**Background**

Flying schools train drone pilots for their licence on six-rotor aircraft. They need a folding training hexacopter drone, 1 m between opposite rotors. It rides in a van, flies many times a day and is often landed badly. The maker produces small moulded and metal parts and assembles by hand. It can't work carbon laminate.

**Goals**

- Carry 3 kg underneath, on four M3 screws in a 160 × 144 mm pattern.
- Hover for 24 minutes without payload from a 22.2 V supply, with a fifth of the charge left.
- Lift at least 1.5 times the take-off weight with payload.
- Fold by hand without tools. Folded, and standing on its own feet, it fits a locker 550 × 550 mm and 600 mm high.
- Open, stay within 1.65 m over the propeller tips.
- Let a student change the battery and cut the supply by hand, without tools.
- Let the pilot see at a distance which way the nose points.

**Constraints**

- Take-off mass with payload: 12.5 kg at most.
- Survive landings at 1.5 m/s with the payload.
- Work outdoors from −10 to 40 °C, in dust and showers.
- Carry the examiner's tracker outside at the nose: 76 mm wide, 72 mm high, 29 mm deep, 130 g, 5 V, 2 W.
- Carry the prescribed positioning receiver. Its two antennas, each 25 mm across and 53 mm high, need at least 250 mm between them, and their tops must stand above everything else.
- 2,000 aircraft a year.
- Works cost of about 1,100 euros, without battery and bought electronics.

The designer's answer:

**What the air and the ground ask**

On a 1 m circle, six rotors stand 500 mm apart. A 20 inch propeller is 508 mm across, so neighbours would strike. An 18 inch one is 457 mm and leaves 43 mm between discs.

My mass budget is 7.5 kg: frame 2.6, power units 2.0, avionics 0.4, battery 2.5. Wires and thicker walls may bring it to 8.3 kg, so I size on 11.3 kg with the payload. A loaded hover then takes 11.3 × 9.81 / 6 = 18.5 N a rotor. I estimate 32 N a rotor at 5,600 rpm and size the arms for 35 N.

At 8.3 kg each rotor lifts 13.6 N on 0.164 m² of disc. That is 79 W of ideal power, or 474 W for six. With losses in blades, motors and controllers I allow 830 W. For 0.4 h that takes 332 Wh. A six-cell, 22 Ah pack holds 488 Wh.

The hardest load is a landing. At 1.5 m/s, 11.3 kg carries 12.7 J. On thin rubber buffers the craft would spring by about 15 mm, and the peak force would be 2 × 12.7 / 0.015, about 1,690 N, or 423 N on each of four legs. That is too much for nylon sockets day after day. So the skids stand on soft foam buffers, 96 mm across, for 30 mm of travel: 2 × 12.7 / 0.03 is about 850 N, or 212 N a leg. At that force legs and skids give some 7 mm. The foam must give the other 23 mm, three fifths of the 39 mm under the tube.

**Which way the arms fold**

Folded upward, a rotor 360 mm from its pin would stand near 800 mm, far over the locker's 600. So the arms fold down. The pins lie 140 mm from the centre and 443 mm above the ground. The rotor's axis ends 360 mm lower and the pod reaches 29 mm further, which leaves 54 mm of air. The motors of the two side arms need that height to swing in over the skids, whose axes lie 48 mm up. This sets the body's height: its underside is at 430 mm.

Feet under the motors would spare the body, but they would fold away with the arms. The craft must stand when folded, so the legs belong to the body.

Full thrust puts 35 N × 0.36 m = 12.6 N m on each fold. A plain cross pin would hold the arm but leave its play. I let thrust press the knuckle up into a half-round hood on the arm root, and run a ribbed cap on an M32 × 2 thread over the hood's taper. It wedges the joint tight. Seven turns move it 14 mm, and 11.5 mm already clears the hood. Disc springs pinch the hinge with 1,030 N. At a friction of 0.2 and a mean radius of 4.3 mm, two faces hold 1.8 N m. A 0.33 kg power unit asks 1.2 N m, so an unlocked arm doesn't drop on a student's hand.

The arm is a bought carbon tube, 25 mm outside and 23 inside. Where it leaves the knuckle, 35 N × 300 mm on a section modulus of 435 mm³ gives 24 MPa. A pin at one end and a set screw at the other enter two holes in line, so each rotor stands upright.

**Heat and wires at the arm's end**

With the controllers in the body, six heat sources would share a closed hull, and three heavy motor wires would cross each fold. I put each controller in the pod under its motor. The motor's three pins plug straight into it, and a soft pad carries heat to the die-cast pod, which sits in the propeller's wash. Two AWG16 supply wires and three signal wires cross the fold. The third signal wire is grounded at every second place on the body, which reverses that motor, so any arm fits anywhere; its propeller must be of the right hand, and a front arm needs a red sleeve.

The motor is an outrunner built round a bought stator of 335 rpm/V, on two 695 bearings. I estimate 0.66 N m at full speed and 0.39 in a loaded hover. A stator 8 mm high would give 0.35 N m lasting, a tenth too little for that hover. So it is 10 mm high, for 0.35 × 10 / 8 = 0.44 N m lasting, and 0.7 peak. That adds 26 g a motor. The margin is small on a hot day, so long loaded flights need a temperature check.

The blades fold in a fork between die-cast hub and plate. An O-ring presses on each blade's washers, so the blades stay where the student puts them.

**A hull that is also the frame**

Two carbon plates with spacers would be the light answer, but the maker can't work them. Milled aluminium would need a separate rain cover and strain the cost. At 2,000 a year, one moulded tub in PA6-GF30 does both jobs. Its walls are 2.5 mm. A ring of ribs, 3 mm thick and rising to 45.5 mm, ties the towers that take the arm roots. Its mould pulls straight, and brass inserts take the screws. A white ASA canopy closes it on a foam gasket, and membranes let the barometer breathe.

The legs are 18 mm carbon tubes, splayed 20 degrees, which puts the skids 139 mm outboard of the sockets. About the socket's outer edge a landing pulls 212 × (139 − 22) / 39 = 636 N on the two inboard bolts. These are M4 through-bolts with nuts inside the body. The outboard side needs only M3 screws in inserts.

**A battery that a student can change**

The pack is 64 mm high. The tub is only 49 and already full of boards and leads, so the pack can't go inside. On top it would raise the canopy and the antennas with it. I hang a box below on four moulded posts. In a landing, about 6.1 kg of pack, payload, box and tracker at 75 m/s² load them with 458 N, some 115 N each, on M4 inserts. The payload screws to the box's 3 mm floor.

The boards are flat 6061 sheet, cut by laser and screwed to sawn pillars, so the box needs no press tools. The pack is strapped into a moulded tray on the bench. The tray slides in from the rear until its tongue enters the front board, and the shut lid holds its tail. A quarter turn of a knob frees the lid. The plug behind the pack then pulls down by 16 mm and is free.

The tracker screws to the front board and has its own fused 5 V converter. The two positioning antennas stand on masts 310 mm apart, with their tops 16 mm above the canopy. Their coaxial leads hang in open loops below and can be snagged, so each needs a clip under its bracket, as do the radio antennas' leads.

The battery lead is AWG8. Its socket is rated for 70 A lasting and 150 A peak, against about 58 A in a loaded hover and 140 A for seconds. That estimate is close to the peak rating, and the controllers' limits allow 6 × 27 = 162 A: each must be set below 150 / 6 = 25 A.

**Building and mending it**

Inserts, leg nuts, socket and power board go into the empty tub first, and the box posts are screwed on from inside it. Each arm is built complete on the bench, plugged into the body, screwed from above and below, and connected. Deck, avionics and end panels follow, then antennas, legs, box and pack. The motors run before any propeller is fitted. A broken arm comes off with four screws and two plugs once the canopy is open.

**Check against the brief**

- Wheelbase 1 m: met, 2 × 500 mm.
- Payload of 3 kg on 160 × 144 mm: met for the holes. A loaded hover takes 0.39 of the motors' 0.44 N m lasting; that they bear this at 40 °C isn't shown, and their winding temperature has to be worked out. Endurance with payload is to be tested.
- Hover for 24 minutes: to be tested. The sum uses 68 % of the charge; a pack at −10 °C gives less.
- Thrust 1.5 times weight: to be tested. I estimate 6 × 32 / 111 = 1.73.
- Folding by hand: met, with six caps of seven turns.
- Locker of 550 × 550 × 600 mm: met, at 522 × 430 mm and 553 mm high.
- Span of 1,650 mm at most: met, 1,457 mm.
- Battery change and cut-off by hand: met, but the guard against a motor start is missed. The plug is the only hard cut and lies behind the lid; in flight the radio link disarms the motors, and on the ground the pilot must do so before a student reaches under the two rear propellers to the lid. A switch there must keep stopped motors from starting while the lid is open and for ten seconds after it shuts; its seat, its lead into the hull and its port on the flight controller have to be worked out.
- Nose direction: red sleeves on both front arms and red front buffers; legibility to be tested.
- Mass of 12.5 kg: not yet shown, 10.5 kg by budget and 11.3 kg by the heavier estimate. That is less than a tenth under the limit, so the parts have to be weighed.
- Landing at 1.5 m/s: not yet met for daily use, and to be tested. In a flat landing thin buffers would put up to 102 MPa into the leg sockets and 97 into the body's ribs, under the nylon's 110 for a single blow but over its 60 for a lasting load. The foam buffers bring this to 102 × 15 / 30 = 51 MPa and 97 × 15 / 30 = 49 MPa. These sums let the rotors bear the weight; a landing on one leg, or with the rotors stopped, loads sockets and ribs more and has to be worked out before release. The foam's grade is to be chosen by pressing samples, also at −10 °C, where it stiffens. What is missed is the sharp corner where a stay beside a leg meets its tower: the stress there is higher, and it needs a radius whose size and stress have to be worked out. Until then no school may fly it, and sockets and ribs of test craft must be inspected.
- Weather: gaskets, grommets and sealed wire joints are there; to be tested.
- Tracker: met, outside under the nose, with 5 V × 0.4 A = 2 W.
- Antennas at least 250 mm apart: met, 310 mm apart and highest on the craft.
- Cost of 1,100 euros: not costed. The moulded hull, die-cast pods, flat box boards and bought tubes serve it; parts and labour have to be priced.
- 2,000 a year: moulds and castings suit it; the hours of hand assembly have to be worked out.

The model that follows doesn't yet have the radius in the body, the clips for the coaxial leads and the switch at the battery lid. All three hold up its release: no student should fly or service the craft before they are built and tried.

design.py (build123d, millimetres) builds the pieces and their assembly, and ends with product, the parts list, where each made piece names the folder of its shop programs. Its other words: bodies: what moves as one, the first standing still; joins: how the copies of a body hold; joints: a tree, each at 0 in the pose drawn; after: joints that move first; holds_by: the pair that keeps a setting, or hand, or load; stops: copies that meet at the end of a range; followers: pushed along until they touch; order: each copy with the way it comes from, and how far; show: about six seconds of the product at work; comes_out: pulls right out; slack: loose by nature, but captive; carries: the load of its use; yearly: how many are made in a year; spec: the ratings, loads, sizes and flows of such a product; drives: what moves each axis; tools: tool points with their payload; balances: it walks, flies, swims or balances; harnesses: wires and cables with their ends, holds and runs, cut to length; tolerances: datums, sizes and fits that matter, by piece. Part 1 of 3:

FILE: design.py
"""Folding training hexacopter, 1 m wheelbase. The nose points to -y, arm 1 to +x."""

from functools import cache
from math import atan, copysign, cos, hypot, pi, radians, sin, sqrt, tan

from build123d import *


# ---- Layout
ARM_ANGLES = [60 * k for k in range(6)]
ROTOR_R = 500
ROTOR_ANGLES = [24, 65, 40, 0, 47, -28]  # each hub's long axis, from +x
ARM_Z = 459
FOLD_R, FOLD_DROP = 140, 16  # the fold pin: from the centre, and under the arm's axis
DRAFT, FINE_DRAFT, DIE_DRAFT = 1.0, 0.6, 2.0  # on moulded and cast walls

# ---- Fastenings
M3, M3_CLEAR, M3_TAP_DRILL = 3, 3.4, 2.5
M4, M4_CLEAR, M4_TRAP_AF, M4_WASHER = 4, 4.5, 7.2, (9, 4.3, 0.8)
INSERT_D, INSERT_L, INSERT_HOLE_L = 4, 5, 7  # heat-set inserts
BOSS_D, BOSS_H = 8, 9
LUG_T = 3  # flanges and ears under an M3x8 screw
SLIT = 1.6
PINCH_D, PINCH_HALF, PINCH_SEAT, NUT_TRAP_AF = 10, 9, 6.4, 5.7

# ---- Body
BODY_Z, BODY_H, WALL = 430, 49, 2.5
LOBE_R, LOBE_HALF, WAIST_R = 132, 36.5, 116
END_Y = LOBE_R * sin(radians(60)) + LOBE_HALF * cos(radians(60))
RIB_T, FLOOR_RIB_H = 2.0, 7
MAIN_RIB_T, MAIN_RIB_H = 3.0, 45.5  # the ring between the towers and its stays bear the arms' and legs' moments
SADDLE_D, SADDLE_Z = 70, 32  # the leads cross the ring here, at nose and tail
TOWER = (95, 16.5)  # the tall bosses under a root's ears, along and across the arm
HATCH_D, HATCH_SCREW_R, HATCH_COVER_D, HATCH_COVER_T = 64, 42, 94, 2
GASKET_T, GASKET_GAP, GASKET_W = 1.5, 1.0, 3.2
GROMMET_HOLE, GROMMET_D, GROMMET_BORE, GROMMET_LIP = 8, 11, 5, 1.5
COAX_GROMMET, TRACKER_GROMMET = (76, 29), (64, -24)
BREATHER_HOLE, BREATHER_Z, BREATHER_D, BREATHER_T = 8, 14, 16, 0.3  # behind each grille, for the barometer
INLET_Y, INLET_PLATE, INLET_BODY, INLET_SCREW_X, INLET_PITCH = 108, (52, 21), (28, 15, 16), 21, 13
INLET_MOUTH = (25.4, 12.4, 14.5)  # for an AS150U plug
PLUG, PLUG_PULL = (25, 12, 30), 16  # the part outside the socket, and the way that frees it

# ---- Canopy and end panels
CANOPY_Z, CANOPY_WALL, CANOPY_LEAN = BODY_Z + BODY_H + GASKET_GAP, 2.2, 10
BRIM_H, BRIM_SLOPE, BRIM_BEVEL, EAVE_R = 10, 0.14, 33, 7
DOME_PLAN, DOME_EAVE, DOME_TOP, DOME_LEANS = [(98, 55), (44, 126)], 23, 44, (20, 66)
RIDGE_ROWS = [(0, 57, 43, 5), (45, 55, 43, 5), (90, 47, 41, 4.5), (130, 34, 35, 3.5), (170, 18, 27, 2)]  # y, top, half width, crown
RIDGE_FLANK = 42
CANOPY_SCREW_R, CANOPY_BOSS_Z, CANOPY_SEAT_Z = 139, 6, 9
PANEL_DEPTH, PANEL_HALF, PANEL_FACE_HALF, PANEL_WALL = 28, 40, 33.5, 2.2
PANEL_CREASE_Z, PANEL_CHIN, PANEL_CORNER_R = 25, 10, 7
PANEL_LUG_X, PANEL_LUG_W, PANEL_SCREW_IN = 20, 49, 9
GRILLE_COUNT, GRILLE_PITCH, GRILLE_W, GRILLE_ZS = 10, 5, 2.4, (0, 19)
WINDOW, WINDOW_Z, LENS_RIM, LENS_RIM_T = (24, 12), 32.5, 1.5, 1.5
BEZEL_HALF, BEZEL_ZS, BEZEL_H = 15, (PANEL_CREASE_Z, 41), 0.7

# ---- Fold: x from the pin, z from the arm's axis
ROOT_TOP, ROOT_FOOT = BODY_Z + BODY_H - ARM_Z, BODY_Z + WALL - ARM_Z
ROOT_FACE, ROOT_HALF = 10, 24
ROOT_END, CHEEK_IN, CHEEK_OUT = -40, 14.7, 18.7
ROOT_BOSS = (-13.5, 19.4)
HOOD_END, HOOD_R, HOOD_TIP_R = 24, 17.6, 16.3
ARCH_PLAY, FACE_T = 0.2, 3.5
KNUCKLE_D, KNUCKLE_TAIL, KNUCKLE_END, KNUCKLE_WAY, KNUCKLE_BORE = 29, -4, 60, 22, 25.2
FOLD_PIN, FOLD_BORE, FOLD_LUG_D, FOLD_LUG_HALF, FOLD_ANGLE = 4, 4.03, 12, 14.95, 90
FOLD_SPRING = (12, 4.2, 1.3)  # disc springs pinch the cheeks on the lug: 1.8 N m of friction hold the unlocked arm at any angle
ROOT_PILOT = (2.4, 24.6, 3)  # between the body's two towers
HORN_L, HORN_IN, HORN_OUT = 31, 9.8, 14.3  # folded, the knuckle's two horns land behind the root's face
HORN_CORE = (1.2, 8 - FOLD_DROP)
CAP_THREAD, CAP_PITCH, CAP_THREAD_X, CAP_TURNS = 32, 2, 27, 7  # M32x2, ISO 965 6H/6g
CAP_START, CAP_END, CAP_D, CAP_NOSE_D, CAP_RIBS = 12.5, 46, 39.5, 36.8, 8
SEAL_X, SEAL_T, SEAL_HOLE, SEAL_HOLE_Z, SEAL_SLIT = -39, 5, 5.5, -9, 1  # the channel squeezes the slit shut
FLANK_SEAL_X, FLANK_SEAL_W = -10.5, 5
TUBE_D, TUBE_WALL, TUBE_SEAT = 25, 1, 8
KEY_D, KEY_L, KEY_HOLE, KEY_IN, KEY_TOP = 3, 4, 3.05, 8, 14.4  # a pin and a set screw, in line, clock the tube in knuckle and pod
SLEEVE_R, SLEEVE_L, SLEEVE_T = 230, 130, 0.3

# ---- Pod: x from the rotor's axis, z from the arm's
POD_D, POD_BOTTOM, POD_TOP, POD_DECK, POD_MOUTH_D = 57.4, -13, 13.5, 11, 52.8
NECK_D, NECK_END, NECK_SEAT, NECK_WAY, NECK_BORE = 29, -74, -41, 20, 25.1
CLAMP_XS, CLAMP_Z, CLAMP_D, CLAMP_HALF = (-66, -48), -16, 8.5, 6.5
FIN_ZS, FIN_T, FIN_START, FIN_END = (-4.5, 0, 4.5), 2.2, -43, -13
TUBE_L = ROTOR_R + NECK_SEAT - FOLD_R - TUBE_SEAT
MOTOR_TURN = 60  # motor and controller are clocked so in the pod
ESC_D, ESC_BACK_Z, ESC_SCREW_R, BOARD_T = 50, 8, 21, 1.6
PHASE_HOLES, PHASE_HOLE_D = [(19.5, y) for y in (-7.8, 0, 7.8)], 4
PHASE_PIN_D, PHASE_SOCKET_D, PHASE_SOCKET_L, PHASE_BUSH_SQUEEZE = 2, 2.9, 6, 0.1  # the stator plugs into the controller
ESC_SUPPLY_PADS, ESC_NOTCH_R, ESC_NOTCH_D = [(-13.8, -9.5), (-7.8, -9.5)], 26, 12  # the leads pass the notch as the board goes in
PAD_D, PAD_BORE, PAD_T = 46, 10.5, 3.5
POD_COVER_T, NECK_GROMMET = 1.8, (22, 6, 5)

# ---- Motor: z from the pod's top
MOTOR_D, MOTOR_H, MOTOR_FLANGE_T = 56, 24.5, 3
MOTOR_PCD, MOTOR_HUB_H, PILOT_D, PILOT_L = 25, 6, 16, 2  # four M3 on a 25 circle
STATOR_D, STATOR_BORE, STATOR_Z, STATOR_H, SLOTS, POLES, AIR_GAP = 50, 18, 8, 10, 24, 28, 0.3
COIL_IN, COIL_OUT, COIL_HEAD = 17, 23.5, 2.4
RING_Z, RING_TOP, RING_BORE = 3.8, 20, 54
SHAFT_D, BEARING_D, BEARING_W, BEARING_RING_D, BEARING_TOP = 5, 13, 4, 7.6, 19  # 695 bearings
BEARING_SEAT_D, BEARING_SHOULDER_D, MOTOR_BOSS_D = BEARING_D + 0.02, 11.4, 7
SHAFT_HEAD_D, SHAFT_HEAD_H = 8, 3  # the head holds the bell down against the thrust and centres the propeller
SPIGOT_D, STATOR_SEAT_D, BELL_SPIGOT_D, BELL_BORE, HUB_BORE = PILOT_D - 0.06, STATOR_BORE - 0.05, RING_BORE - 0.06, SHAFT_D - 0.01, SHAFT_HEAD_D + 0.03  # fits
SHAFT_FOOT, SHAFT_TOP, SHIM_T, CLIP_D, CLIP_T = -4.5, MOTOR_H + SHAFT_HEAD_H, 0.5, 4, 0.7
BELL_WEB_Z, BELL_HUB_Z, BELL_HUB_D, BELL_SPIGOT_Z = 22, 19.5, 21, 18.7
VENTS, VENT_IN, VENT_OUT, SPOKE_W = 6, 13, 23.5, 5

# ---- Propeller: z from the bell's top
PROP_D, PROP_PITCH = 457, 155
PIVOT_R, PIVOT_D, BLADE_ROOT_D, BLADE_ROOT_T, WASHER_D, WASHER_T = 19, 4, 16.5, 5, 14, 1
HUB_FOOT_T, HUB_BLOCK, HUB_PCD, HUB_BORE_L = 5.8, (20, 24), 15, SHAFT_HEAD_H + 1.5
PIVOT_SHOULDER, PIVOT_THREAD_L, PIVOT_GRIP = 12, 4, 2.2
BLADE_RING, BLADE_RING_GROOVE, BLADE_PLAY = (10, 1.5), (2, 1), 0.2  # an O-ring in the plate, squeezed by a fifth, presses each blade's washers
HUB_H = HUB_FOOT_T + BLADE_ROOT_T + 2 * WASHER_T + BLADE_PLAY
BLADE_Z = HUB_FOOT_T + WASHER_T + BLADE_ROOT_T / 2
HUB_PLATE_T, HUB_DOME_H, HUB_SCREW_SEAT = 2, 5.4, 2.5
PIVOT_NUT_Z = HUB_H + PIVOT_GRIP - PIVOT_SHOULDER  # the shoulder bears the blade's 750 N in hub and plate, and ends on a steel nut
# radius, chord, thickness, share of the helix angle, rise of the spar
BLADE_ROWS = [(24.5, 11, 4.4, 0.05, 0), (31, 15, 4.2, 0.3, 0), (40, 27, 3.8, 0.65, 0.2), (51, 39, 3.6, 0.85, 0.6), (72, 43, 3.4, 1, 1.4),
              (110, 40, 3, 1, 3), (150, 34, 2.5, 1, 4.5), (190, 27, 2, 1, 6), (216, 20, 1.6, 1, 7), (PROP_D / 2, 10, 1.2, 1, 7.5)]
BLADE_SPAR, BLADE_CAMBER, BLADE_EDGE = 0.4, 0.035, 0.7

# ---- Landing gear
LEG_D, LEG_L, LEG_SPLAY, LEG_Y, LEG_CLAMP_D = 18, 390, 20, 60, 22.6
LEG_BORE = LEG_D + 0.15
SKID_X, SKID_L = 213, 420
BUFFER_D, BUFFER_L, BUFFER_END, BUFFER_BORE = 96, 45, 5, LEG_D - 0.8  # soft foam: 39 under the skid, to give 23 in a landing
SKID_Z = BUFFER_D / 2
LEG_X = SKID_X - (BODY_Z - SKID_Z) * tan(radians(LEG_SPLAY))
TEE_HALF, TEE_H, TEE_SEAT, TEE_PINCH = 19, 31, 10.5, (13.5, 14)
SOCKET_L, SOCKET_PINCH = 49, (41, 12.5)  # the pinch screw: along and off the leg's axis
SOCKET_SEAT = (BODY_Z - SKID_Z) / cos(radians(LEG_SPLAY)) - TEE_SEAT - LEG_L
SOCKET_T, SOCKET_SCREWS, SOCKET_BOLTS = 4.4, [(9, -15.5), (9, 15.5)], [(-17, -7), (-17, 7)]  # a landing pulls on the two inboard bolts
SOCKET_HEEL, SOCKET_TOE, SOCKET_ROOT_D, SOCKET_TAPER_L, SOCKET_WEB_L, SOCKET_WEB_T = -24, 22, 26.6, 44, 24, 3.6
LEG_BOSS_D, LEG_BOSS_H, LEG_NUT_Z = 12, 12, 4.4  # the bolts' nuts lie in the body
LEG_WEB_T, LEG_WEB_L = 5, 7  # ties an outer bolt's boss to the body's ring

# ---- Battery box
PLATE_T, BOX_Z, BOX_H, BOX_HALF, BOX_END = 1.5, 329, 79, 56, 130  # inside sizes; BOX_Z is the floor's top
FLOOR_T, FLOOR_HALF, FLOOR_WING_Y, PAYLOAD_HOLE = 3, 90, 100, (80, 72)
POST, POST_W, POST_FLARE, POST_TOE, POST_PEG_X, POST_PEG_D = (77, 87), 10, 10, 6, -10, 4
POST_DEPTH, POST_INSERT_D, POST_INSERT_L, POST_HOLE_L, POST_RIB_Y = 14, 5, 8, 9, 75.2  # M4 inserts; ribs tie the body's boss to its skeleton
POST_H, POST_KNEES = BODY_Z - BOX_Z, (8, 30)
PILLAR_W, PILLAR_FRONT_ZS, PILLAR_SIDE_ZS, PILLAR_TAP_L, PILLAR_DRILL_L = 8, (13, 54), (22, 65), 7.5, 9.5
PILLAR = (BOX_HALF - PILLAR_W / 2, BOX_END - PILLAR_W / 2)
STRAP_YS, STRAP_W, STRAP_T, STRAP_SLOT_X = (-55, 45), 20, 1.2, 38
BATTERY, BATTERY_Y, BATTERY_PAD, BATTERY_LEAD = (91, 195, 64), -8, (70, 190, 2), (-32, 27)  # the lead: across and above the pack's foot
TRAY_HALF, TRAY_T, TRAY_PLAY, RUNNER_X, RUNNER_H = 47.6, 2.4, 0.3, 43, 2
TRAY_WALL_H, TRAY_RIM_H, TRAY_GRIP, TRAY_GRIP_Y, TRAY_TONGUE = 20, 7, (44, 2.4, 12), 120, (30, 4)
TRAY_TOP = RUNNER_H + TRAY_T
BATTERY_Z = BOX_Z + TRAY_TOP + BATTERY_PAD[2]
LID_PIN, LID_PIN_D, LID_PIN_L = (134, BOX_Z - FLOOR_T - 2.5), 3, 30
LID_T, LID_GAP, LID_LUG_W, LID_LUG_R, LID_HEEL, LID_LEDGE, LID_ANGLE = 2.5, 0.1, 4.4, 3.4, 7.5, 4.5, 180
HINGE_X, HINGE_W, HINGE_SCREW_PITCH, HINGE_UNDER = 46, 24, 12, 3
KNOB_X, KNOB_Z, KNOB_D, KNOB_H, KNOB_DISC, KNOB_WING, KNOB_SHAFT, KNOB_FLATS, KNOB_PLAY = 38, BOX_Z + 64, 20, 11, 3, 5, 6, 4.8, 0.2
CAM_L, CAM_W, CAM_T, CAM_STOP, CAM_STOP_D = 16, 12, 2, 6.5, 4  # the cam turns behind a pillar, between two stops
CAM_WASHER = (9, 3.2, 0.8)  # ISO 7093; it spans the cam's flatted hole
PLUNGER_R, PLUNGER_D, PLUNGER_L, PLUNGER_BALL, DIMPLE_D, DIMPLE_L = 7.5, 4, 9, 3, 2.2, 1.2  # a detent of 0.14 N m at both ends of the turn
LID_BOSS_L = LID_T + LID_GAP + PILLAR_W
KNOB_SHOULDER = -KNOB_PLAY - LID_BOSS_L
KNOB_END = KNOB_SHOULDER - CAM_T + 0.1
TRACKER, TRACKER_Z, TRACKER_PANEL, TRACKER_EAR_X, TRACKER_EAR_ZS = (76, 26, 72), BOX_Z + 44, (53, 56), 42, (-2, 29)
TRACKER_LEAD = (8, 5)  # ahead of the board, above the tracker's middle
TRACKER_BUTTON_X = -12

# ---- Antennas
BRACKET_Y, BRACKET_START, BRACKET_W, BRACKET_DEPTH, BRACKET_TIP_H = 42, 91.5, 18, 25, 9
BRACKET_SCREW_XS = (96, 111)
MAST_X, MAST_D, MAST_L, MAST_BORE, MAST_FLARE = 155, 13, 59, 5.5, 0.75  # the bore, flared to spare the lead
MAST_THREAD, MAST_PITCH, MAST_STUD, MAST_GRIP, MAST_NUT_AF, MAST_NUT_T = 10, 1, 9, 4.5, 12, 3
SEAT_D, SEAT_H, SEAT_FLOOR, SEAT_RIBS = 31, 23, 11, 20
GNSS_D, GNSS_H = 25, 53
ROD_X, ROD_D, ROD_L, ROD_THREAD, ROD_LEAD, ROD_BOSS_H = 127, 10, 126, 6, 12, 13

# ---- Avionics
PDB_APOTHEM, PDB_Z, PDB_SCREW, STANDOFF_L = 50, BODY_Z + 10, (43.5, 25), 30
PDB_INLET_X, PDB_INLET_Y, PDB_PORT_X, PDB_OUTLET_SHIFT, PDB_SIGNAL_SHIFT, PDB_TRACKER_Y = 7, 21, 27, -4, 10, -44
DECK_Z, DECK_T = PDB_Z + BOARD_T + STANDOFF_L, 2
DECK_PLAN = [(21, 15), (49, 17), (49, 33), (28, 52), (28, 74)]  # one quarter
FC, GEL_PAD, GEL_AT = (40, 62, 16), (12, 12, 3), (12, 22)
RECEIVER_Y, GNSS_BOX, RADIO_BOX, LAMP_BOX = 56, (44, 28, 12), (38, 26, 10), (26, 6, 14)
FC_Z = DECK_Z + DECK_T + GEL_PAD[2]
FC_PORTS = {"power": (1, 4, 6), "gnss": (1, -20, 4), "pwm": (-1, 0, 8), "radio": (-1, 21, 4), "lamp": (1, 22, 4), "compass": (-1, -22, 4)}  # side, y, pins
COMPASS_BOX, COMPASS_Z = (20, 16, 5), 36  # in the nose, 150 from the main leads
PORT_Z = 6

ADD, CUT, KEEP, ASIDE = Mode.ADD, Mode.SUBTRACT, Mode.INTERSECT, Mode.PRIVATE
ON_BASE = (Align.CENTER, Align.CENTER, Align.MIN)


# ---- Features that many pieces share

def slope(angle):
    return tan(radians(angle))


def spun(point, angle):
    x, y, a = point[0], point[1], radians(angle)
    return (x * cos(a) - y * sin(a), x * sin(a) + y * cos(a))


def corners(point):
    x, y = point
    return [(x, y), (-x, y), (-x, -y), (x, -y)]


def circle_of(radius, count, start=0):
    return [spun((radius, 0), start + 360 * k / count) for k in range(count)]


def both_sides(points):
    return points + [(x, -y) for x, y in reversed(points)]


def quartered(points):
    """A whole outline from its first quarter."""
    half = points + [(-x, y) for x, y in reversed(points)]
    return list(dict.fromkeys(half + [(-x, -y) for x, y in half]))


def inset(points, by):
    """An anticlockwise outline with each side moved inward."""
    moved = []
    for a, b, c in zip(points[-1:] + points[:-1], points, points[1:] + points[:1]):
        n, m = (Vector(p[1] - q[1], q[0] - p[0]).normalized() for p, q in ((a, b), (b, c)))
        shift = (n + m) * (by / (1 + n.dot(m)))
        moved.append((b[0] + shift.X, b[1] + shift.Y))
    return moved


def outline(points, radius=0):
    if sum(a[0] * b[1] - b[0] * a[1] for a, b in zip(points, points[1:] + points[:1])) < 0:
        points = points[::-1]
    with BuildSketch() as sketch:
        Polygon(*points, align=None)
        if radius:
            fillet(sketch.vertices(), radius)
    return sketch.sketch


def oblong(x0, x1, y0, y1, radius=0):
    return outline([(x0, y0), (x1, y0), (x1, y1), (x0, y1)], radius)


def centred(size, radius=0):
    return oblong(-size[0] / 2, size[0] / 2, -size[1] / 2, size[1] / 2, radius)


def discs(d, centres=((0, 0),)):
    with BuildSketch() as sketch:
        with Locations(*centres):
            Circle(d / 2)
    return sketch.sketch


def hexagon(across_flats, at=(0, 0)):
    return outline([(at[0] + x, at[1] + y) for x, y in circle_of(across_flats / sqrt(3), 6)])


def bar(a, b, width):
    """A slot shape from a to b."""
    run = Vector(b) - Vector(a)
    with BuildSketch() as sketch:
        with Locations((Vector(a) + Vector(b)) / 2):
            SlotCenterToCenter(run.length, width, rotation=Vector(1, 0).get_signed_angle(run, Vector(0, 0, 1)))
    return sketch.sketch


def prism(sketch, start, end, plane=Plane.XY, mode=ADD):
    return extrude(plane.offset(start) * sketch, end - start, dir=plane.z_dir, mode=mode)


def drafted(sketch, start, end, angle=DRAFT, plane=Plane.XY, mode=ADD):
    """An extrusion that has the sketch's size at its start and narrows toward its end."""
    way = plane.z_dir * (1 if end > start else -1)
    solids = prism(sketch, start, end, plane, ASIDE).solids()
    neutral = Plane(plane.offset(start).origin, z_dir=way)
    return BasePartObject(Part([s.draft([f for f in s.faces() if abs(f.normal_at().dot(way)) < 0.5], neutral, angle) for s in solids]), mode=mode)


def turned(profile, plane=Plane.XY, mode=ADD):
    """A profile of (radius, height) revolved about the plane's normal."""
    section = Plane(plane.origin, x_dir=plane.x_dir, z_dir=-plane.y_dir)
    return revolve(section * outline(profile), Axis(plane.origin, plane.z_dir), mode=mode)


def holes(d, centres, start, end, plane=Plane.XY):
    prism(discs(d, centres), start, end, plane, CUT)


def ring(outside, bore, height):
    with BuildPart() as part:
        Cylinder(outside / 2, height, align=ON_BASE)
        Hole(bore / 2)
    return part.part


def pinch_lugs(centres, plane):
    """Round lugs across a slit; either end takes the nut or the screw's head."""
    for side in (1, -1):
        drafted(discs(PINCH_D + 0.3, centres), 0, side * PINCH_HALF, DRAFT, plane)
        for at in centres:
            prism(hexagon(NUT_TRAP_AF, at), side * PINCH_SEAT, side * PINCH_HALF, plane, CUT)
    holes(M3_CLEAR, centres, -PINCH_HALF, PINCH_HALF, plane)


# ---- Where the body is screwed

ROOT_EAR_Z = BODY_H - LUG_T
TOWERS = [spun((TOWER[0], side * TOWER[1]), a) for a in ARM_ANGLES for side in (1, -1)]
ROOT_FEET = [spun((FOLD_R + ROOT_BOSS[0], side * ROOT_BOSS[1]), a) for a in ARM_ANGLES for side in (1, -1)]
LEG_SCREWS, LEG_BOLTS = ([(sx * (LEG_X + x), sy * LEG_Y + y) for sx, sy in corners((1, 1)) for x, y in places] for places in (SOCKET_SCREWS, SOCKET_BOLTS))
BRACKET_SCREWS = [(sx * x, sy * BRACKET_Y) for sx, sy in corners((1, 1)) for x in BRACKET_SCREW_XS]
PANEL_LUG_HOLES = [(side * PANEL_LUG_X, PANEL_SCREW_IN) for side in (1, -1)]
PANEL_SCREWS = corners((PANEL_LUG_X, END_Y - PANEL_SCREW_IN))
HATCH_SCREWS = circle_of(HATCH_SCREW_R, 4)
INLET_SCREWS = [(side * INLET_SCREW_X, INLET_Y) for side in (1, -1)]
UNDERSIDE_SCREWS = LEG_SCREWS + BRACKET_SCREWS + PANEL_SCREWS + HATCH_SCREWS + INLET_SCREWS
GROMMETS = corners(COAX_GROMMET) + [TRACKER_GROMMET]
BODY_PLAN = quartered([(LOBE_R, LOBE_HALF), spun((WAIST_R, 0), 30), spun((LOBE_R, -LOBE_HALF), 60), spun((LOBE_R, LOBE_HALF), 60)])
ROOT_R = FOLD_R + ROOT_FACE
CANOPY_PLAN = quartered([(ROOT_R, ROOT_HALF), spun((WAIST_R, 0), 30), spun((ROOT_R, -ROOT_HALF), 60), spun((ROOT_R, ROOT_HALF), 60),
                         (PANEL_HALF + 3, END_Y + 12), (PANEL_FACE_HALF + 1, END_Y + PANEL_DEPTH)])
PDB_PLAN = circle_of(PDB_APOTHEM / cos(radians(30)), 6, 30)
MOTOR_SCREWS = circle_of(MOTOR_PCD / 2, 4, 45)
ESC_SCREWS = circle_of(ESC_SCREW_R, 3)
ESC_NOTCH = spun((ESC_NOTCH_R, 0), MOTOR_TURN - 180)
PIVOTS = [(PIVOT_R, 0), (-PIVOT_R, 0)]
HUB_SCREWS = [(0, HUB_PCD / 2), (0, -HUB_PCD / 2)]
TRACKER_EARS = [(side * TRACKER_EAR_X, z) for side in (1, -1) for z in TRACKER_EAR_ZS]
HINGE_BOLTS = [(side * (HINGE_X - HINGE_SCREW_PITCH / 2), PILLAR[1]) for side in (1, -1)]


# ---- Body and covers

def body_hull(depth):
    """The body's tub, so far under its skin."""
    with BuildPart() as hull:
        drafted(outline(inset(BODY_PLAN, depth), 6 - depth), BODY_H, depth)
    return hull.part


def body_moulding():
    with BuildPart() as skeleton:
        for a in ARM_ANGLES:
            drafted(bar(spun(TOWER, a), spun((TOWER[0], -TOWER[1]), a + 60), MAIN_RIB_T), 1, MAIN_RIB_H, FINE_DRAFT)
        holes(SADDLE_D, [(0, SADDLE_Z + SADDLE_D / 2)], -END_Y, END_Y, Plane.XZ)
        for a in ARM_ANGLES:
            at_end = a % 180 == 60
            for side in (1, -1):
                drafted(bar(spun((TOWER[0], side * TOWER[1]), a), spun((122, side * 56), a), MAIN_RIB_T), 1, MAIN_RIB_H, FINE_DRAFT)
            drafted(bar(spun((HATCH_D / 2 + 1, 0), a + 30), spun((90.5, 0), a + 30), 0.8 * RIB_T), 1, FLOOR_RIB_H)
            if not at_end:
                drafted(bar(spun((90.8, 0), a + 30), spun((WAIST_R + 2, 0), a + 30), MAIN_RIB_T), 1, MAIN_RIB_H, FINE_DRAFT)
        for bolt, screw in zip(LEG_BOLTS, LEG_SCREWS):
            if abs(bolt[1]) < LEG_Y:
                drafted(bar(bolt, screw, MAIN_RIB_T), 1, LEG_BOSS_H - 0.5)
            else:
                drafted(bar(bolt, (bolt[0] + copysign(LEG_WEB_L, bolt[0]), bolt[1]), LEG_WEB_T), 1, LEG_BOSS_H)
        for pair in zip(LEG_BOLTS[0::2], LEG_BOLTS[1::2]):
            drafted(bar(*pair, RIB_T), 1, LEG_BOSS_H - 1)
        for x, y in corners(POST):
            for end in ((x, y * POST_RIB_Y / POST[1]), (1.3 * x, y)):
                drafted(bar((x, y), end, RIB_T), 1, BOSS_H - 0.5)
        add(body_hull(WALL / 2), mode=KEEP)
    with BuildPart() as body:
        add(body_hull(0))
        fillet(body.edges().group_by(Axis.Z)[0], 1.5)
        add(body_hull(WALL), mode=CUT)
        add(skeleton.part)
        # Bosses and the rim of the hatch
        drafted(discs(BOSS_D + 1, TOWERS), 1, ROOT_EAR_Z, FINE_DRAFT)
        drafted(discs(BOSS_D, UNDERSIDE_SCREWS), 1, BOSS_H)
        drafted(discs(BOSS_D + 0.5, corners(POST)), 1, BOSS_H)
        drafted(discs(LEG_BOSS_D, LEG_BOLTS), 1, LEG_BOSS_H)
        drafted(discs(BOSS_D, corners(PDB_SCREW)), 1, PDB_Z - BODY_Z)
        drafted(discs(HATCH_D + 4), 1, FLOOR_RIB_H - 1)
        # Six sockets for the arm roots
        rim = ROOT_HALF + GASKET_GAP
        foot = rim - (BODY_H - WALL) * slope(FINE_DRAFT)
        socket = outline([(-foot, WALL), (foot, WALL), (rim, BODY_H), (-rim, BODY_H)])
        for a in ARM_ANGLES:
            prism(socket, LOBE_R - 4, LOBE_R + 1, Plane.YZ.rotated((0, 0, a)), CUT)
        # Insert holes; the towers are cored from below
        holes(INSERT_D, UNDERSIDE_SCREWS, 0, INSERT_HOLE_L)
        holes(INSERT_D, TOWERS, ROOT_EAR_Z - INSERT_HOLE_L, ROOT_EAR_Z)
        holes(INSERT_D, corners(PDB_SCREW), PDB_Z - BODY_Z - INSERT_HOLE_L, PDB_Z - BODY_Z)
        drafted(discs(5.2, TOWERS), 0, ROOT_EAR_Z - BOSS_H, FINE_DRAFT, mode=CUT)
        # Openings in the floor
        drafted(discs(HATCH_D), 0, FLOOR_RIB_H + 1, mode=CUT)
        holes(M3_CLEAR, ROOT_FEET, 0, WALL)
        holes(M4_CLEAR, LEG_BOLTS + corners(POST), 0, BOSS_H)
        for at in LEG_BOLTS:
            drafted(hexagon(M4_TRAP_AF, at), LEG_NUT_Z, LEG_BOSS_H, -FINE_DRAFT, mode=CUT)
        holes(POST_PEG_D + 0.3, corners((POST[0] + POST_PEG_X, POST[1])), 0, WALL - 1)
        holes(GROMMET_HOLE, GROMMETS, 0, WALL)
        prism(Pos(0, INLET_Y) * centred((INLET_BODY[0] + 0.6, INLET_BODY[1] + 0.6), 1), 0, WALL, mode=CUT)
    return body.part


def make_body():
    with BuildPart() as body:
        add(body_moulding())
        holes(GROMMET_HOLE, [(0, WINDOW_Z)], -END_Y - 1, -END_Y + 4, Plane.XZ)  # for the lamp's lead
        for y in (-END_Y - 1, END_Y - 4):
            holes(BREATHER_HOLE, [(0, BREATHER_Z)], y, y + 5, Plane.XZ)
    return body.part


def ridge_section(y, top, half, crown, depth):
    shoulder = (half - 0.45 * depth, top - crown - depth)
    foot = (shoulder[0] + (shoulder[1] + 5) / slope(RIDGE_FLANK), -5)
    with BuildSketch(Plane.XZ.offset(-y)) as section:
        with BuildLine():
            ThreePointArc(shoulder, (0, top - depth), (-shoulder[0], shoulder[1]))
            Polyline((-shoulder[0], shoulder[1]), (-foot[0], foot[1]), foot, shoulder)
        make_face()
        fillet(section.vertices().group_by(Axis.Y)[-1], 9 - depth)
    return section.sketch


@cache
def canopy_hull(depth):
    """Bevelled brim, faceted dome and long ridge inside the star outline, so far under the skin."""
    with BuildPart() as star:
        drafted(outline(inset(CANOPY_PLAN, depth)), 0, RIDGE_ROWS[0][1] + 2, CANOPY_LEAN)
        fillet([e for e in star.edges() if e.bounding_box().size.Z > 1], 5 - depth)
    with BuildPart() as dome:
        eave, plan = DOME_EAVE - 0.75 * depth, outline(inset(quartered(DOME_PLAN), 0.8 * depth))
        drafted(plan, eave, -2, -DOME_LEANS[0])
        drafted(plan, eave, DOME_TOP - depth, DOME_LEANS[1])
        fillet(dome.edges().filter_by(Plane.XY).group_by(Axis.Z)[1], EAVE_R - depth)
    with BuildPart() as hull:
        rim, peak = ROOT_R + 20, BRIM_H - depth + ROOT_R * BRIM_SLOPE
        turned([(0, -1), (rim, -1), (rim, peak - rim * BRIM_SLOPE), (20, peak - 20 * BRIM_SLOPE), (0, peak - 20 * BRIM_SLOPE)], Plane.XY.rotated((0, 0, 90)))
        lobe = [(ROOT_R + 4, -ROOT_HALF - 0.5), (ROOT_R + 4, ROOT_HALF + 0.5), spun((WAIST_R + 3, 0), 30)]
        drafted(outline(inset([spun(at, a) for a in ARM_ANGLES for at in lobe], 1.2 * depth)), -1, DOME_EAVE, BRIM_BEVEL, mode=KEEP)
        add(dome.part)
        rows = [(-y, *rest) for y, *rest in RIDGE_ROWS[:0:-1]] + RIDGE_ROWS
        loft([ridge_section(*row, depth) for row in rows])
        add(star.part, mode=KEEP)
    return hull.part


def make_canopy():
    screws = circle_of(CANOPY_SCREW_R, 6)
    with BuildPart() as inside:  # sealing ribs over the roots and end walls, and screw bosses
        path = inset(BODY_PLAN, GASKET_W / 2)
        for a, b in zip(path, path[1:] + path[:1]):
            if min(hypot(*a), hypot(*b)) > WAIST_R:
                drafted(bar(a, b, 1.2), 0, DOME_TOP, -FINE_DRAFT)
        drafted(discs(BOSS_D + 2, screws), CANOPY_BOSS_Z, DOME_EAVE, -DRAFT)
        add(canopy_hull(CANOPY_WALL / 2), mode=KEEP)
    with BuildPart() as canopy:
        add(canopy_hull(0))
        add(canopy_hull(CANOPY_WALL), mode=CUT)
        add(inside.part)
        drafted(discs(6.4, screws), CANOPY_SEAT_Z, DOME_EAVE, -3, mode=CUT)
        holes(M3_CLEAR + 0.4, screws, CANOPY_BOSS_Z, CANOPY_SEAT_Z)
    return canopy.part


def make_canopy_gasket():
    with BuildPart() as gasket:
        prism(outline(BODY_PLAN, 6), 0, GASKET_T)
        prism(outline(inset(BODY_PLAN, GASKET_W), 6), 0, GASKET_T, mode=CUT)
    return gasket.part


def make_bottom_cover():
    with BuildPart() as cover:
        drafted(discs(HATCH_COVER_D), HATCH_COVER_T, 0)
        drafted(discs(6.6, HATCH_SCREWS), HATCH_COVER_T, HATCH_COVER_T + GASKET_GAP, 3)
        lip = HATCH_D / 2 - 0.4
        turned([(lip - 1.6, HATCH_COVER_T), (lip, HATCH_COVER_T), (lip - 0.3, HATCH_COVER_T + 3.5), (lip - 1.4, HATCH_COVER_T + 3.5)])
        holes(M3_CLEAR + 0.2, HATCH_SCREWS, 0, HATCH_COVER_T + GASKET_GAP)
    return cover.part


def make_bottom_gasket():
    return ring(HATCH_D + 10, HATCH_D - 0.8, GASKET_T)


def panel_hull(depth):
    """The nose, from the body's end wall at y = 0 toward -y, so far under its skin."""
    half, face, front, fall = PANEL_HALF - depth, PANEL_FACE_HALF - 0.6 * depth, depth - PANEL_DEPTH, PANEL_DEPTH * slope(DRAFT)
    with BuildPart() as hull:
        side = [(half + 0.3, 15), (half - 0.3, front + 13), (face, front)]
        prism(outline(side + [(-x, y) for x, y in reversed(side)], PANEL_CORNER_R - depth), -1, BODY_H + 1)
        prism(outline([(0, depth), (0, BODY_H - depth), (front, BODY_H - depth - fall), (front, PANEL_CREASE_Z - 0.6 * depth),
                       (front + PANEL_CHIN - 0.5 * depth, depth + fall)]), -PANEL_HALF, PANEL_HALF, Plane.YZ, KEEP)
    return hull.part


def panel_moulding():
    reach, half = PANEL_SCREW_IN + 4.5, PANEL_LUG_W / 2
    with BuildPart() as lug:
        prism(outline([(reach, 0.08 - LUG_T), (reach, -0.15), (0, 0), (0, 1), (-reach, 1), (-3, -LUG_T), (0, -0.07 - LUG_T)]), -PANEL_LUG_W, PANEL_LUG_W, Plane.YZ)
        prism(outline(quartered([(half, 0), (half - 0.3, reach + 1)])), -2 * LUG_T, LUG_T, mode=KEEP)
        web = [(reach + 1, 0.2 - LUG_T / 2), (0, -LUG_T / 2), (-reach - 1, 0.2 - LUG_T / 2), (-reach - 1, -2 * LUG_T), (reach + 1, -2 * LUG_T)]
        between = prism(outline(quartered([(PANEL_LUG_X - 4.5, 0), (PANEL_LUG_X - 4.2, reach + 1)])), -2 * LUG_T, 0, mode=ASIDE)
        add(prism(outline(web), -half, half, Plane.YZ, ASIDE) & between, mode=CUT)
    with BuildPart() as panel:
        add([panel_hull(0), lug.part])
        drafted(oblong(-BEZEL_HALF, BEZEL_HALF, *BEZEL_ZS, 2), PANEL_DEPTH, PANEL_DEPTH + BEZEL_H, 15, Plane.XZ)
        add(panel_hull(PANEL_WALL), mode=CUT)
        for k in range(GRILLE_COUNT):
            x = (k - (GRILLE_COUNT - 1) / 2) * GRILLE_PITCH
            drafted(oblong(x - GRILLE_W / 2, x + GRILLE_W / 2, *GRILLE_ZS), PANEL_DEPTH, PANEL_DEPTH - PANEL_CHIN - 3, DRAFT, Plane.XZ, CUT)
        drafted(Pos(0, WINDOW_Z) * centred(WINDOW, 1), PANEL_DEPTH - PANEL_WALL, PANEL_DEPTH + BEZEL_H, -DRAFT, Plane.XZ, CUT)
    return panel.part


def make_end_panel():
    with BuildPart() as panel:
        add(panel_moulding())
        holes(M3_CLEAR, PANEL_LUG_HOLES, -2 * LUG_T, 0)
    return panel.part


def make_window_insert():
    with BuildPart() as lens:
        drafted(centred((WINDOW[0] + 2 * LENS_RIM, WINDOW[1] + 2 * LENS_RIM), 1.5), 0, -LENS_RIM_T, 2)
        drafted(centred((WINDOW[0] - 0.3, WINDOW[1] - 0.3), 1), 0, 1.2, 2)
    return lens.part


def make_deck():
    with BuildPart() as deck:
        prism(outline(quartered(DECK_PLAN), 4), 0, DECK_T)
        holes(M3_CLEAR, corners(PDB_SCREW), 0, DECK_T)
        prism(centred((22, 22), 4), 0, DECK_T, mode=CUT)
    return deck.part


# ---- Arm and fold

def arm_root_moulding():
    """The inner half of the fold: a channel, open below, that ends in a half-round hood."""
    ear, wall_x, ceiling = (TOWER[0] - FOLD_R, TOWER[1]), LOBE_R - FOLD_R, ROOT_TOP - LUG_T
    feet = [ROOT_BOSS, (ROOT_BOSS[0], -ROOT_BOSS[1])]
    canopy_boss, boss_top = [(CANOPY_SCREW_R - FOLD_R, 0)], CANOPY_Z + CANOPY_BOSS_Z - ARM_Z
    arch, sunk = KNUCKLE_D / 2 + ARCH_PLAY, 0.02 - ARCH_PLAY  # the knuckle bears in the crown and is free at the sides
    with BuildPart() as hood:
        turned([(0, ROOT_FACE), (HOOD_R, ROOT_FACE), (HOOD_TIP_R, HOOD_END - 0.6), (HOOD_TIP_R - 0.5, HOOD_END), (0, HOOD_END)], Plane.YZ)
        turned([(0, ROOT_FACE), (arch, ROOT_FACE), (arch + 0.2, HOOD_END), (0, HOOD_END)], Plane.YZ.shift_origin((0, 0, sunk)), CUT)
        prism(outline([(ROOT_FACE, 1), (HOOD_END, 2), (HOOD_END, ROOT_TOP), (ROOT_FACE, ROOT_TOP)]), -ROOT_HALF, ROOT_HALF, Plane.XZ, KEEP)
    with BuildPart() as root:
        side = [(ROOT_FACE, ROOT_HALF), (ROOT_BOSS[0] - 5, ROOT_HALF), (ROOT_BOSS[0] - 9, ROOT_HALF - 3), (ear[0] - 5, ROOT_HALF - 3)]
        prism(outline(both_sides(side)), ceiling, ROOT_TOP)
        # Cheeks, the bosses that close the body's socket, and the face
        side = [(ROOT_FACE, ROOT_HALF), (ROOT_FACE - FACE_T, ROOT_HALF), (ROOT_FACE - FACE_T, CHEEK_OUT), (wall_x, CHEEK_OUT), (wall_x, ROOT_HALF),
                (ROOT_BOSS[0] - 2.5, ROOT_HALF), (ROOT_BOSS[0] - 5.5, CHEEK_OUT), (ROOT_END, CHEEK_OUT)]
        drafted(outline(both_sides(side)), ceiling, ROOT_FOOT, FINE_DRAFT)
        drafted(oblong(ROOT_END - 2, ROOT_FACE - FACE_T, -CHEEK_IN, CHEEK_IN), ceiling, ROOT_FOOT - 1, -FINE_DRAFT, mode=CUT)
        holes(2 * arch, [(0, sunk)], ROOT_FACE - 5, ROOT_FACE + 1, Plane.YZ)
        prism(outline([(arch, sunk), (-arch, sunk), (-arch - 0.5, ROOT_FOOT), (arch + 0.5, ROOT_FOOT)]), ROOT_FACE - 5, ROOT_FACE + 1, Plane.YZ, CUT)
        add(hood.part)
        extrude(hood.faces().sort_by(Axis.X)[0], 1)
        drafted(discs(BOSS_D, canopy_boss), ROOT_TOP, boss_top)
        drafted(Pos(ear[0], 0) * centred(ROOT_PILOT, 1), ceiling, ceiling - ROOT_PILOT[2])
        holes(INSERT_D, canopy_boss, boss_top - INSERT_HOLE_L, boss_top)
        holes(INSERT_D, feet, ROOT_FOOT, ROOT_FOOT + INSERT_HOLE_L)
        drafted(discs(5.2, feet), ROOT_TOP, ROOT_FOOT + BOSS_H, FINE_DRAFT, mode=CUT)
        holes(M3_CLEAR + 0.2, [ear, (ear[0], -ear[1])], ceiling, ROOT_TOP)
    return root.part


def make_arm_root():
    with BuildPart() as root:
        add(arm_root_moulding())
        holes(FOLD_BORE, [(0, -FOLD_DROP)], -ROOT_HALF, ROOT_HALF, Plane.XZ)
    return root.part


def knuckle_moulding(stock=0):
    """The outer half of the fold: tube socket, cap thread M32x2, hinge lug and stop horns. Stock lies in the socket."""
    r, crest, bore, land = KNUCKLE_D / 2, CAP_THREAD / 2, KNUCKLE_BORE / 2, ROOT_FACE - FACE_T + 0.1
    horn = [(3, -9), (0, -9), (-20, -8.7), (-HORN_L, -2), (-HORN_L, land), (-17, land + 0.14), (KNUCKLE_TAIL - 0.5, 12), (-2, 15), (6, 15), (6, 4)]  # from the pin
    with BuildPart() as horns:
        for side in (1, -1):
            drafted(Pos(0, -FOLD_DROP) * outline(horn), 0, side * HORN_OUT, FINE_DRAFT, Plane.XZ)
        for x, low, high in ((0, ROOT_FOOT, -FOLD_DROP), (KNUCKLE_TAIL + 1.5, -FOLD_DROP, 0)):
            gap = [(at, HORN_IN - at * slope(FINE_DRAFT)) for at in (x, -HORN_L - 1)]
            prism(outline(both_sides(gap)), low, high, mode=CUT)
    with BuildPart() as knuckle:
        turned([(0, KNUCKLE_TAIL), (r - 1, KNUCKLE_TAIL), (r, KNUCKLE_TAIL + 1), (r, ROOT_FACE), (r + 0.2, HOOD_END), (r + 0.2, CAP_THREAD_X - 1.3), (crest, CAP_THREAD_X),
                (crest, KNUCKLE_END - 1.2), (crest - 1.2, KNUCKLE_END), (0, KNUCKLE_END)], Plane.YZ)
        add(horns.part)
        for side in (1, -1):
            drafted(discs(FOLD_LUG_D, [(0, -FOLD_DROP)]), 0, side * FOLD_LUG_HALF, FINE_DRAFT, Plane.XZ)
        way = KNUCKLE_WAY / 2
        turned([(0, KNUCKLE_TAIL - 10), (way + 1.1, KNUCKLE_TAIL - 10), (way + 0.8, KNUCKLE_TAIL), (way, KNUCKLE_TAIL + 1), (way - 0.2, TUBE_SEAT), (bore - stock, TUBE_SEAT),
                (bore - stock / 5, KNUCKLE_END - 0.6 - stock / 5), (bore + 0.6, KNUCKLE_END), (0, KNUCKLE_END)], Plane.YZ, CUT)
        for side in (1, -1):
            drafted(discs(FOLD_PIN - 0.7, [(0, -FOLD_DROP)]), 0, side * CHEEK_OUT, -FINE_DRAFT, Plane.XZ, CUT)
            drafted(discs(3, [HORN_CORE]), side * HORN_IN, side * CHEEK_OUT, -3, Plane.XZ, CUT)
    return knuckle.part


def make_knuckle():
    with BuildPart() as knuckle:
        add(knuckle_moulding())
        holes(FOLD_BORE, [(0, -FOLD_DROP)], -ROOT_HALF, ROOT_HALF, Plane.XZ)
        holes(KEY_D - 0.02, [(TUBE_SEAT + KEY_IN, 0)], 0, KNUCKLE_D)
    return knuckle.part


def make_lock_cap():
    """Runs on the knuckle's thread and wedges over the hood. Its axis is z, measured from the fold pin."""
    r, nose, collar = CAP_D / 2, CAP_NOSE_D / 2, CAP_START + 5
    taper = (HOOD_R - HOOD_TIP_R) / (HOOD_END - 0.6 - ROOT_FACE)
    seat = [(HOOD_R - taper * (z - ROOT_FACE), z) for z in (HOOD_END + 0.5, CAP_START + 0.6)]
    with BuildPart() as rib:
        prism(outline([(nose - 0.5, collar - 1), (r - 0.2, collar - 1), (r - 0.5, CAP_END - 10), (nose - 0.5, CAP_END - 5)]), -3, 3, Plane.XZ)
        drafted(oblong(0, CAP_D, -2.4, 2.4), collar - 1, CAP_END, 2, mode=KEEP)
    with BuildPart() as cap:
        turned([(HOOD_R + 0.3, CAP_START), (r, CAP_START), (r - 0.1, collar), (nose + 0.4, collar + 1), (nose, CAP_END - 1), (nose - 0.7, CAP_END),
                (CAP_THREAD / 2 + 0.4, CAP_END), (CAP_THREAD / 2, CAP_END - 0.4), (CAP_THREAD / 2, CAP_THREAD_X), (CAP_THREAD / 2 + 0.15, CAP_THREAD_X), *seat])
        with PolarLocations(0, CAP_RIBS):
            add(rib.part)
    return cap.part


def make_root_seal():
    with BuildPart() as seal:
        prism(oblong(-CHEEK_IN - 1.7, CHEEK_IN + 1.7, ROOT_FOOT - 1.5, ROOT_TOP - LUG_T + 1.5, 1), 0, SEAL_T)
        holes(SEAL_HOLE, [(0, SEAL_HOLE_Z)], 0, SEAL_T)
        prism(oblong(-SEAL_SLIT / 2, SEAL_SLIT / 2, SEAL_HOLE_Z, ROOT_TOP), 0, SEAL_T, mode=CUT)
    return seal.part


def make_flank_seal():
    with BuildPart() as seal:
        prism(oblong(-FLANK_SEAL_W / 2, FLANK_SEAL_W / 2, ROOT_FOOT - ROOT_TOP, 0), 0, GASKET_T)
    return seal.part


def make_arm_tube():
    with BuildPart() as tube:
        add(ring(TUBE_D, TUBE_D - 2 * TUBE_WALL, TUBE_L))
        holes(KEY_HOLE, [(0, KEY_IN), (0, TUBE_L - KEY_IN)], -TUBE_D, 0, Plane.YZ)
    return tube.part


def make_heading_sleeve():
    return ring(TUBE_D + 2 * SLEEVE_T, TUBE_D, SLEEVE_L)


# ---- Power unit

POD_WAY = [(NECK_WAY / 2 + 0.4, NECK_SEAT), (NECK_WAY / 2, 3.5 - POD_MOUTH_D / 2), (0, 3.5 - POD_MOUTH_D / 2)]  # for the leads

def pod_casting(stock=0):
    """The pod before its holes are cut; stock lies on the motor seat and in the tube's bore."""
    r, neck, mouth, lean = POD_D / 2, NECK_D / 2, POD_MOUTH_D / 2, slope(1.5)
    with BuildPart() as clamp:
        turned([(0, NECK_END), (neck - 0.6, NECK_END), (neck, NECK_END + 0.6), (neck, -r + 8), (0, -r + 8)], Plane.YZ)
        for z, way in ((POD_TOP - 1.2, 1), (POD_BOTTOM + 0.7, -1)):
            prism(outline([(0, z), (-r - 1, z), (NECK_SEAT + 2, way * (neck + 0.5)), (0, way * (neck + 0.5))]), -neck, neck, Plane.XZ, CUT)
    with BuildPart() as lug:
        drafted(centred((CLAMP_D + 0.6, 2 * CLAMP_HALF + 0.2)), -10, CLAMP_Z - CLAMP_D, DRAFT)
        with BuildSketch(Plane.XZ):
            with Locations((0, CLAMP_Z)):
                Circle(CLAMP_D / 2)
            Polygon((-CLAMP_D / 2, CLAMP_Z), (CLAMP_D / 2, CLAMP_Z), (CLAMP_D / 2 + 0.2, -10), (-CLAMP_D / 2 - 0.2, -10), align=None)
        extrude(amount=neck, both=True, mode=KEEP)
    with BuildPart() as fins:
        reach = sqrt(r ** 2 - FIN_END ** 2) - 0.6
        for z in FIN_ZS:
            thick, thin = FIN_T / 2 + 0.5, FIN_T / 2 - 0.3
            prism(outline([(0, z - thick), (r, z - thin), (r, z + thin), (0, z + thick), (-r, z + thin), (-r, z - thin)]), FIN_START, FIN_END, Plane.YZ)
        side = [(FIN_END, reach), (FIN_END - 6, reach - 1.2), (FIN_START + 2, neck + 1.5), (FIN_START, neck - 1.8)]
        prism(outline(both_sides(side)), -neck, neck, mode=KEEP)
    with BuildPart() as pod:
        top = r - POD_TOP * lean
        turned([(0, POD_BOTTOM), (r + POD_BOTTOM * lean, POD_BOTTOM), (r, 0), (top, POD_TOP - 0.6), (top - 0.6 - stock, POD_TOP + stock), (0, POD_TOP + stock)])
        add([clamp.part, fins.part])
        with Locations(*[(x, 0) for x in CLAMP_XS]):
            add(lug.part)
        turned([(0, POD_BOTTOM), (mouth, POD_BOTTOM), (mouth - 0.8, POD_DECK - 1), (mouth - 1.8, POD_DECK), (0, POD_DECK)], mode=CUT)
        for at in ESC_SCREWS:
            drafted(bar(at, tuple(v * (mouth - 2.4) / ESC_SCREW_R for v in at), 7), POD_DECK + 0.5, ESC_BACK_Z, 3)
        bore = NECK_BORE / 2 - stock
        turned([(0, NECK_END), (NECK_BORE / 2 + 0.5, NECK_END), (bore + 0.4 * stock, NECK_END + 0.5 + 0.6 * stock), (bore - 0.6 * stock, NECK_SEAT), *POD_WAY],
               Plane.YZ, CUT)
        prism(outline([(-SLIT / 2, -8), (SLIT / 2, -8), (SLIT / 2 + 0.4, -22), (-SLIT / 2 - 0.4, -22)]), NECK_END, NECK_SEAT - 1, Plane.YZ, CUT)
    return pod.part


def make_pod():
    with BuildPart() as pod:
        add(pod_casting())
        holes(PILOT_D, [(0, 0)], POD_DECK, POD_TOP)
        holes(M3_CLEAR, [spun(p, MOTOR_TURN) for p in MOTOR_SCREWS], POD_DECK, POD_TOP)
        holes(PHASE_HOLE_D, [spun(p, MOTOR_TURN) for p in PHASE_HOLES], POD_DECK, POD_TOP)
        holes(M3, ESC_SCREWS, ESC_BACK_Z, POD_TOP)
        holes(KEY_D, [(NECK_SEAT - KEY_IN, 0)], 0, NECK_D)
        holes(M3, [(x, CLAMP_Z) for x in CLAMP_XS], -CLAMP_HALF - 1, 0, Plane.XZ)
        holes(M3_CLEAR, [(x, CLAMP_Z) for x in CLAMP_XS], 0, CLAMP_HALF + 1, Plane.XZ)
    return pod.part


def make_pod_cover():
    """Closes the pod; its three posts press the controller onto the thermal pad."""
    height = ESC_BACK_Z - BOARD_T - POD_BOTTOM
    with BuildPart() as cover:
        drafted(discs(POD_MOUTH_D - 0.5), 0, POD_COVER_T, 2)
        drafted(discs(6.8, ESC_SCREWS), POD_COVER_T, height, DRAFT)
        drafted(discs(M3_CLEAR + 0.3, ESC_SCREWS), height, 0, FINE_DRAFT, mode=CUT)
    return cover.part


def make_speed_controller():
    with BuildPart() as board:
        Cylinder(ESC_D / 2, BOARD_T, align=ON_BASE)
        holes(3.2, circle_of(ESC_SCREW_R, 3, MOTOR_TURN), 0, BOARD_T)
        holes(2.15, ESC_SUPPLY_PADS, 0, BOARD_T)
        holes(PHASE_SOCKET_D + 0.1, PHASE_HOLES, 0, BOARD_T)
        holes(ESC_NOTCH_D, [ESC_NOTCH], 0, BOARD_T)
    return board.part


def make_thermal_pad():
    """Soft ceramic-filled silicone of 3 W/m K over the controller's whole back: 0.8 K/W to the pod."""
    with BuildPart() as pad:
        Cylinder(PAD_D / 2, PAD_T, align=ON_BASE)
        Hole(PAD_BORE / 2)
        holes(5.8, MOTOR_SCREWS, 0, PAD_T)
        for places, width in ((PHASE_HOLES, 3.5), (circle_of(ESC_SCREW_R, 3, MOTOR_TURN), 7.6)):
            for x, y in places:
                prism(bar((x, y), (2 * x, 2 * y), width), 0, PAD_T, mode=CUT)
    return pad.part


def make_phase_bush():
    """Seals and insulates a phase pin through the motor's flange and the pod's deck."""
    r, bore, tip = PHASE_HOLE_D / 2 + PHASE_BUSH_SQUEEZE, PHASE_PIN_D / 2 - PHASE_BUSH_SQUEEZE, POD_DECK - POD_TOP + 0.3
    with BuildPart() as bush:
        turned([(bore, tip), (r - 0.5, tip), (r, tip + 0.8), (r, MOTOR_FLANGE_T), (r + 0.7, MOTOR_FLANGE_T), (r + 0.7, MOTOR_FLANGE_T + 1), (bore, MOTOR_FLANGE_T + 1)])
    return bush.part


def make_phase_socket():
    r, bore = PHASE_SOCKET_D / 2, PHASE_PIN_D / 2
    with BuildPart() as socket:
        turned([(bore + 0.3, 0), (r, 0), (r, BOARD_T), (r + 0.5, BOARD_T), (r + 0.5, BOARD_T + 0.5), (r, BOARD_T + 0.5), (r, PHASE_SOCKET_L), (bore, PHASE_SOCKET_L), (bore, 0.5)])
    return socket.part


def make_motor_base():
    r, seat, pilot, bore, neck = MOTOR_D / 2, STATOR_SEAT_D / 2, SPIGOT_D / 2, BEARING_SEAT_D / 2, BEARING_SHOULDER_D / 2
    with BuildPart() as base:
        turned([(bore + 0.3, -PILOT_L), (pilot - 0.3, -PILOT_L), (pilot, 0.3 - PILOT_L), (pilot, 0), (r - 0.4, 0), (r, 0.4), (r, MOTOR_FLANGE_T), (seat + 1.5, MOTOR_FLANGE_T),
                (seat + 1.3, STATOR_Z), (seat, STATOR_Z), (seat, BEARING_TOP - 0.5), (seat - 0.5, BEARING_TOP), (bore + 0.3, BEARING_TOP), (bore, BEARING_TOP - 0.3),
                (bore, BEARING_TOP - BEARING_W), (neck, BEARING_TOP - BEARING_W), (neck, BEARING_W - PILOT_L), (bore, BEARING_W - PILOT_L), (bore, 0.3 - PILOT_L)])
        drafted(discs(MOTOR_BOSS_D, MOTOR_SCREWS), MOTOR_FLANGE_T, MOTOR_HUB_H, 3)
        holes(M3, MOTOR_SCREWS, 0, MOTOR_HUB_H)
        holes(PHASE_HOLE_D, PHASE_HOLES, 0, MOTOR_FLANGE_T)
    return base.part


def make_stator_core():
    with BuildPart() as core:
        with BuildSketch():
            Circle(STATOR_D / 2)
            Circle(COIL_OUT + 0.3, mode=CUT)
            with PolarLocations(STATOR_D / 2, SLOTS, 180 / SLOTS):
                Rectangle(4, 1.6, mode=CUT)
            with PolarLocations((COIL_IN + COIL_OUT) / 2, SLOTS):
                Rectangle(COIL_OUT - COIL_IN + 2, 2)
            Circle(COIL_IN - 0.5)
            Circle(STATOR_BORE / 2, mode=CUT)
        extrude(amount=STATOR_H)
    return core.part


def make_stator_winding():
    with BuildPart() as coil:
        prism(oblong(-2.1, 2.1, -COIL_HEAD, STATOR_H + COIL_HEAD, 1.6), COIL_IN, COIL_OUT, Plane.YZ)
        prism(oblong(-1, 1, 0, STATOR_H), COIL_IN, COIL_OUT, Plane.YZ, CUT)
    with BuildPart() as winding:
        with PolarLocations(0, SLOTS):
            add(coil.part)
        turned([(COIL_IN + 1, 0.3 - COIL_HEAD), (COIL_OUT - 1, 0.3 - COIL_HEAD), (COIL_OUT - 1, -1), (COIL_IN + 1, -1)])
        r, tip = PHASE_PIN_D / 2, ESC_BACK_Z - PHASE_SOCKET_L - POD_TOP - STATOR_Z
        for at in PHASE_HOLES:
            turned([(0, tip), (r - 0.5, tip), (r, tip + 1), (r, -1.5), (0, -1.5)], Plane.XY.shift_origin(at))
    return winding.part


def make_magnet_ring():
    with BuildPart() as rotor:
        add(ring(MOTOR_D, RING_BORE, RING_TOP - RING_Z))
        with BuildSketch(Plane.XY.offset(STATOR_Z - RING_Z - 0.4)):
            with PolarLocations(STATOR_D / 2 + AIR_GAP + 1, POLES):
                Rectangle(2, 4.6)
        extrude(amount=STATOR_H + 0.8)
    return rotor.part


def bell_vents():
    with BuildSketch() as vents:
        Circle(VENT_OUT)
        Circle(VENT_IN, mode=CUT)
        with PolarLocations(VENT_OUT / 2, VENTS, 180 / VENTS):
            Rectangle(VENT_OUT + 2, SPOKE_W, mode=CUT)
        fillet(vents.vertices(), 2)
    return vents.sketch


def make_bell():
    r, bore, spigot = MOTOR_D / 2, BELL_BORE / 2, BELL_SPIGOT_D / 2
    with BuildPart() as bell:
        turned([(bore, BEARING_TOP), (BEARING_RING_D / 2 - 0.2, BEARING_TOP), (BEARING_RING_D / 2 + 0.3, BELL_HUB_Z), (BELL_HUB_D / 2, BELL_HUB_Z), (BELL_HUB_D / 2 + 1, BELL_WEB_Z),
                (spigot - 2, BELL_WEB_Z), (spigot - 1.6, BELL_SPIGOT_Z), (spigot - 0.3, BELL_SPIGOT_Z), (spigot, BELL_SPIGOT_Z + 0.3), (spigot, RING_TOP), (r, RING_TOP),
                (r - 0.1, MOTOR_H - 1.3), (r - 1.3, MOTOR_H), (bore, MOTOR_H)])
        drafted(bell_vents(), BELL_WEB_Z, MOTOR_H + 1, 4, mode=CUT)
        holes(M3, HUB_SCREWS, BELL_HUB_Z, MOTOR_H)
    return bell.part


def make_motor_shaft():
    groove = -PILOT_L - SHIM_T
    with BuildPart() as shaft:
        prism(discs(SHAFT_D), SHAFT_FOOT, MOTOR_H)
        prism(discs(SHAFT_HEAD_D), MOTOR_H, SHAFT_TOP)
        rims = shaft.edges().filter_by(GeomType.CIRCLE).sort_by(Axis.Z)
        chamfer([rims[0], rims[-1]], 0.3)
        turned([(CLIP_D / 2, groove), (SHAFT_D, groove), (SHAFT_D, groove - CLIP_T - 0.1), (CLIP_D / 2, groove - CLIP_T - 0.1)], mode=CUT)
    return shaft.part


def hub_plan():
    with BuildSketch() as plan:
        SlotCenterToCenter(2 * PIVOT_R, BLADE_ROOT_D - 0.5)
        RectangleRounded(*HUB_BLOCK, 3)
    return plan.sketch
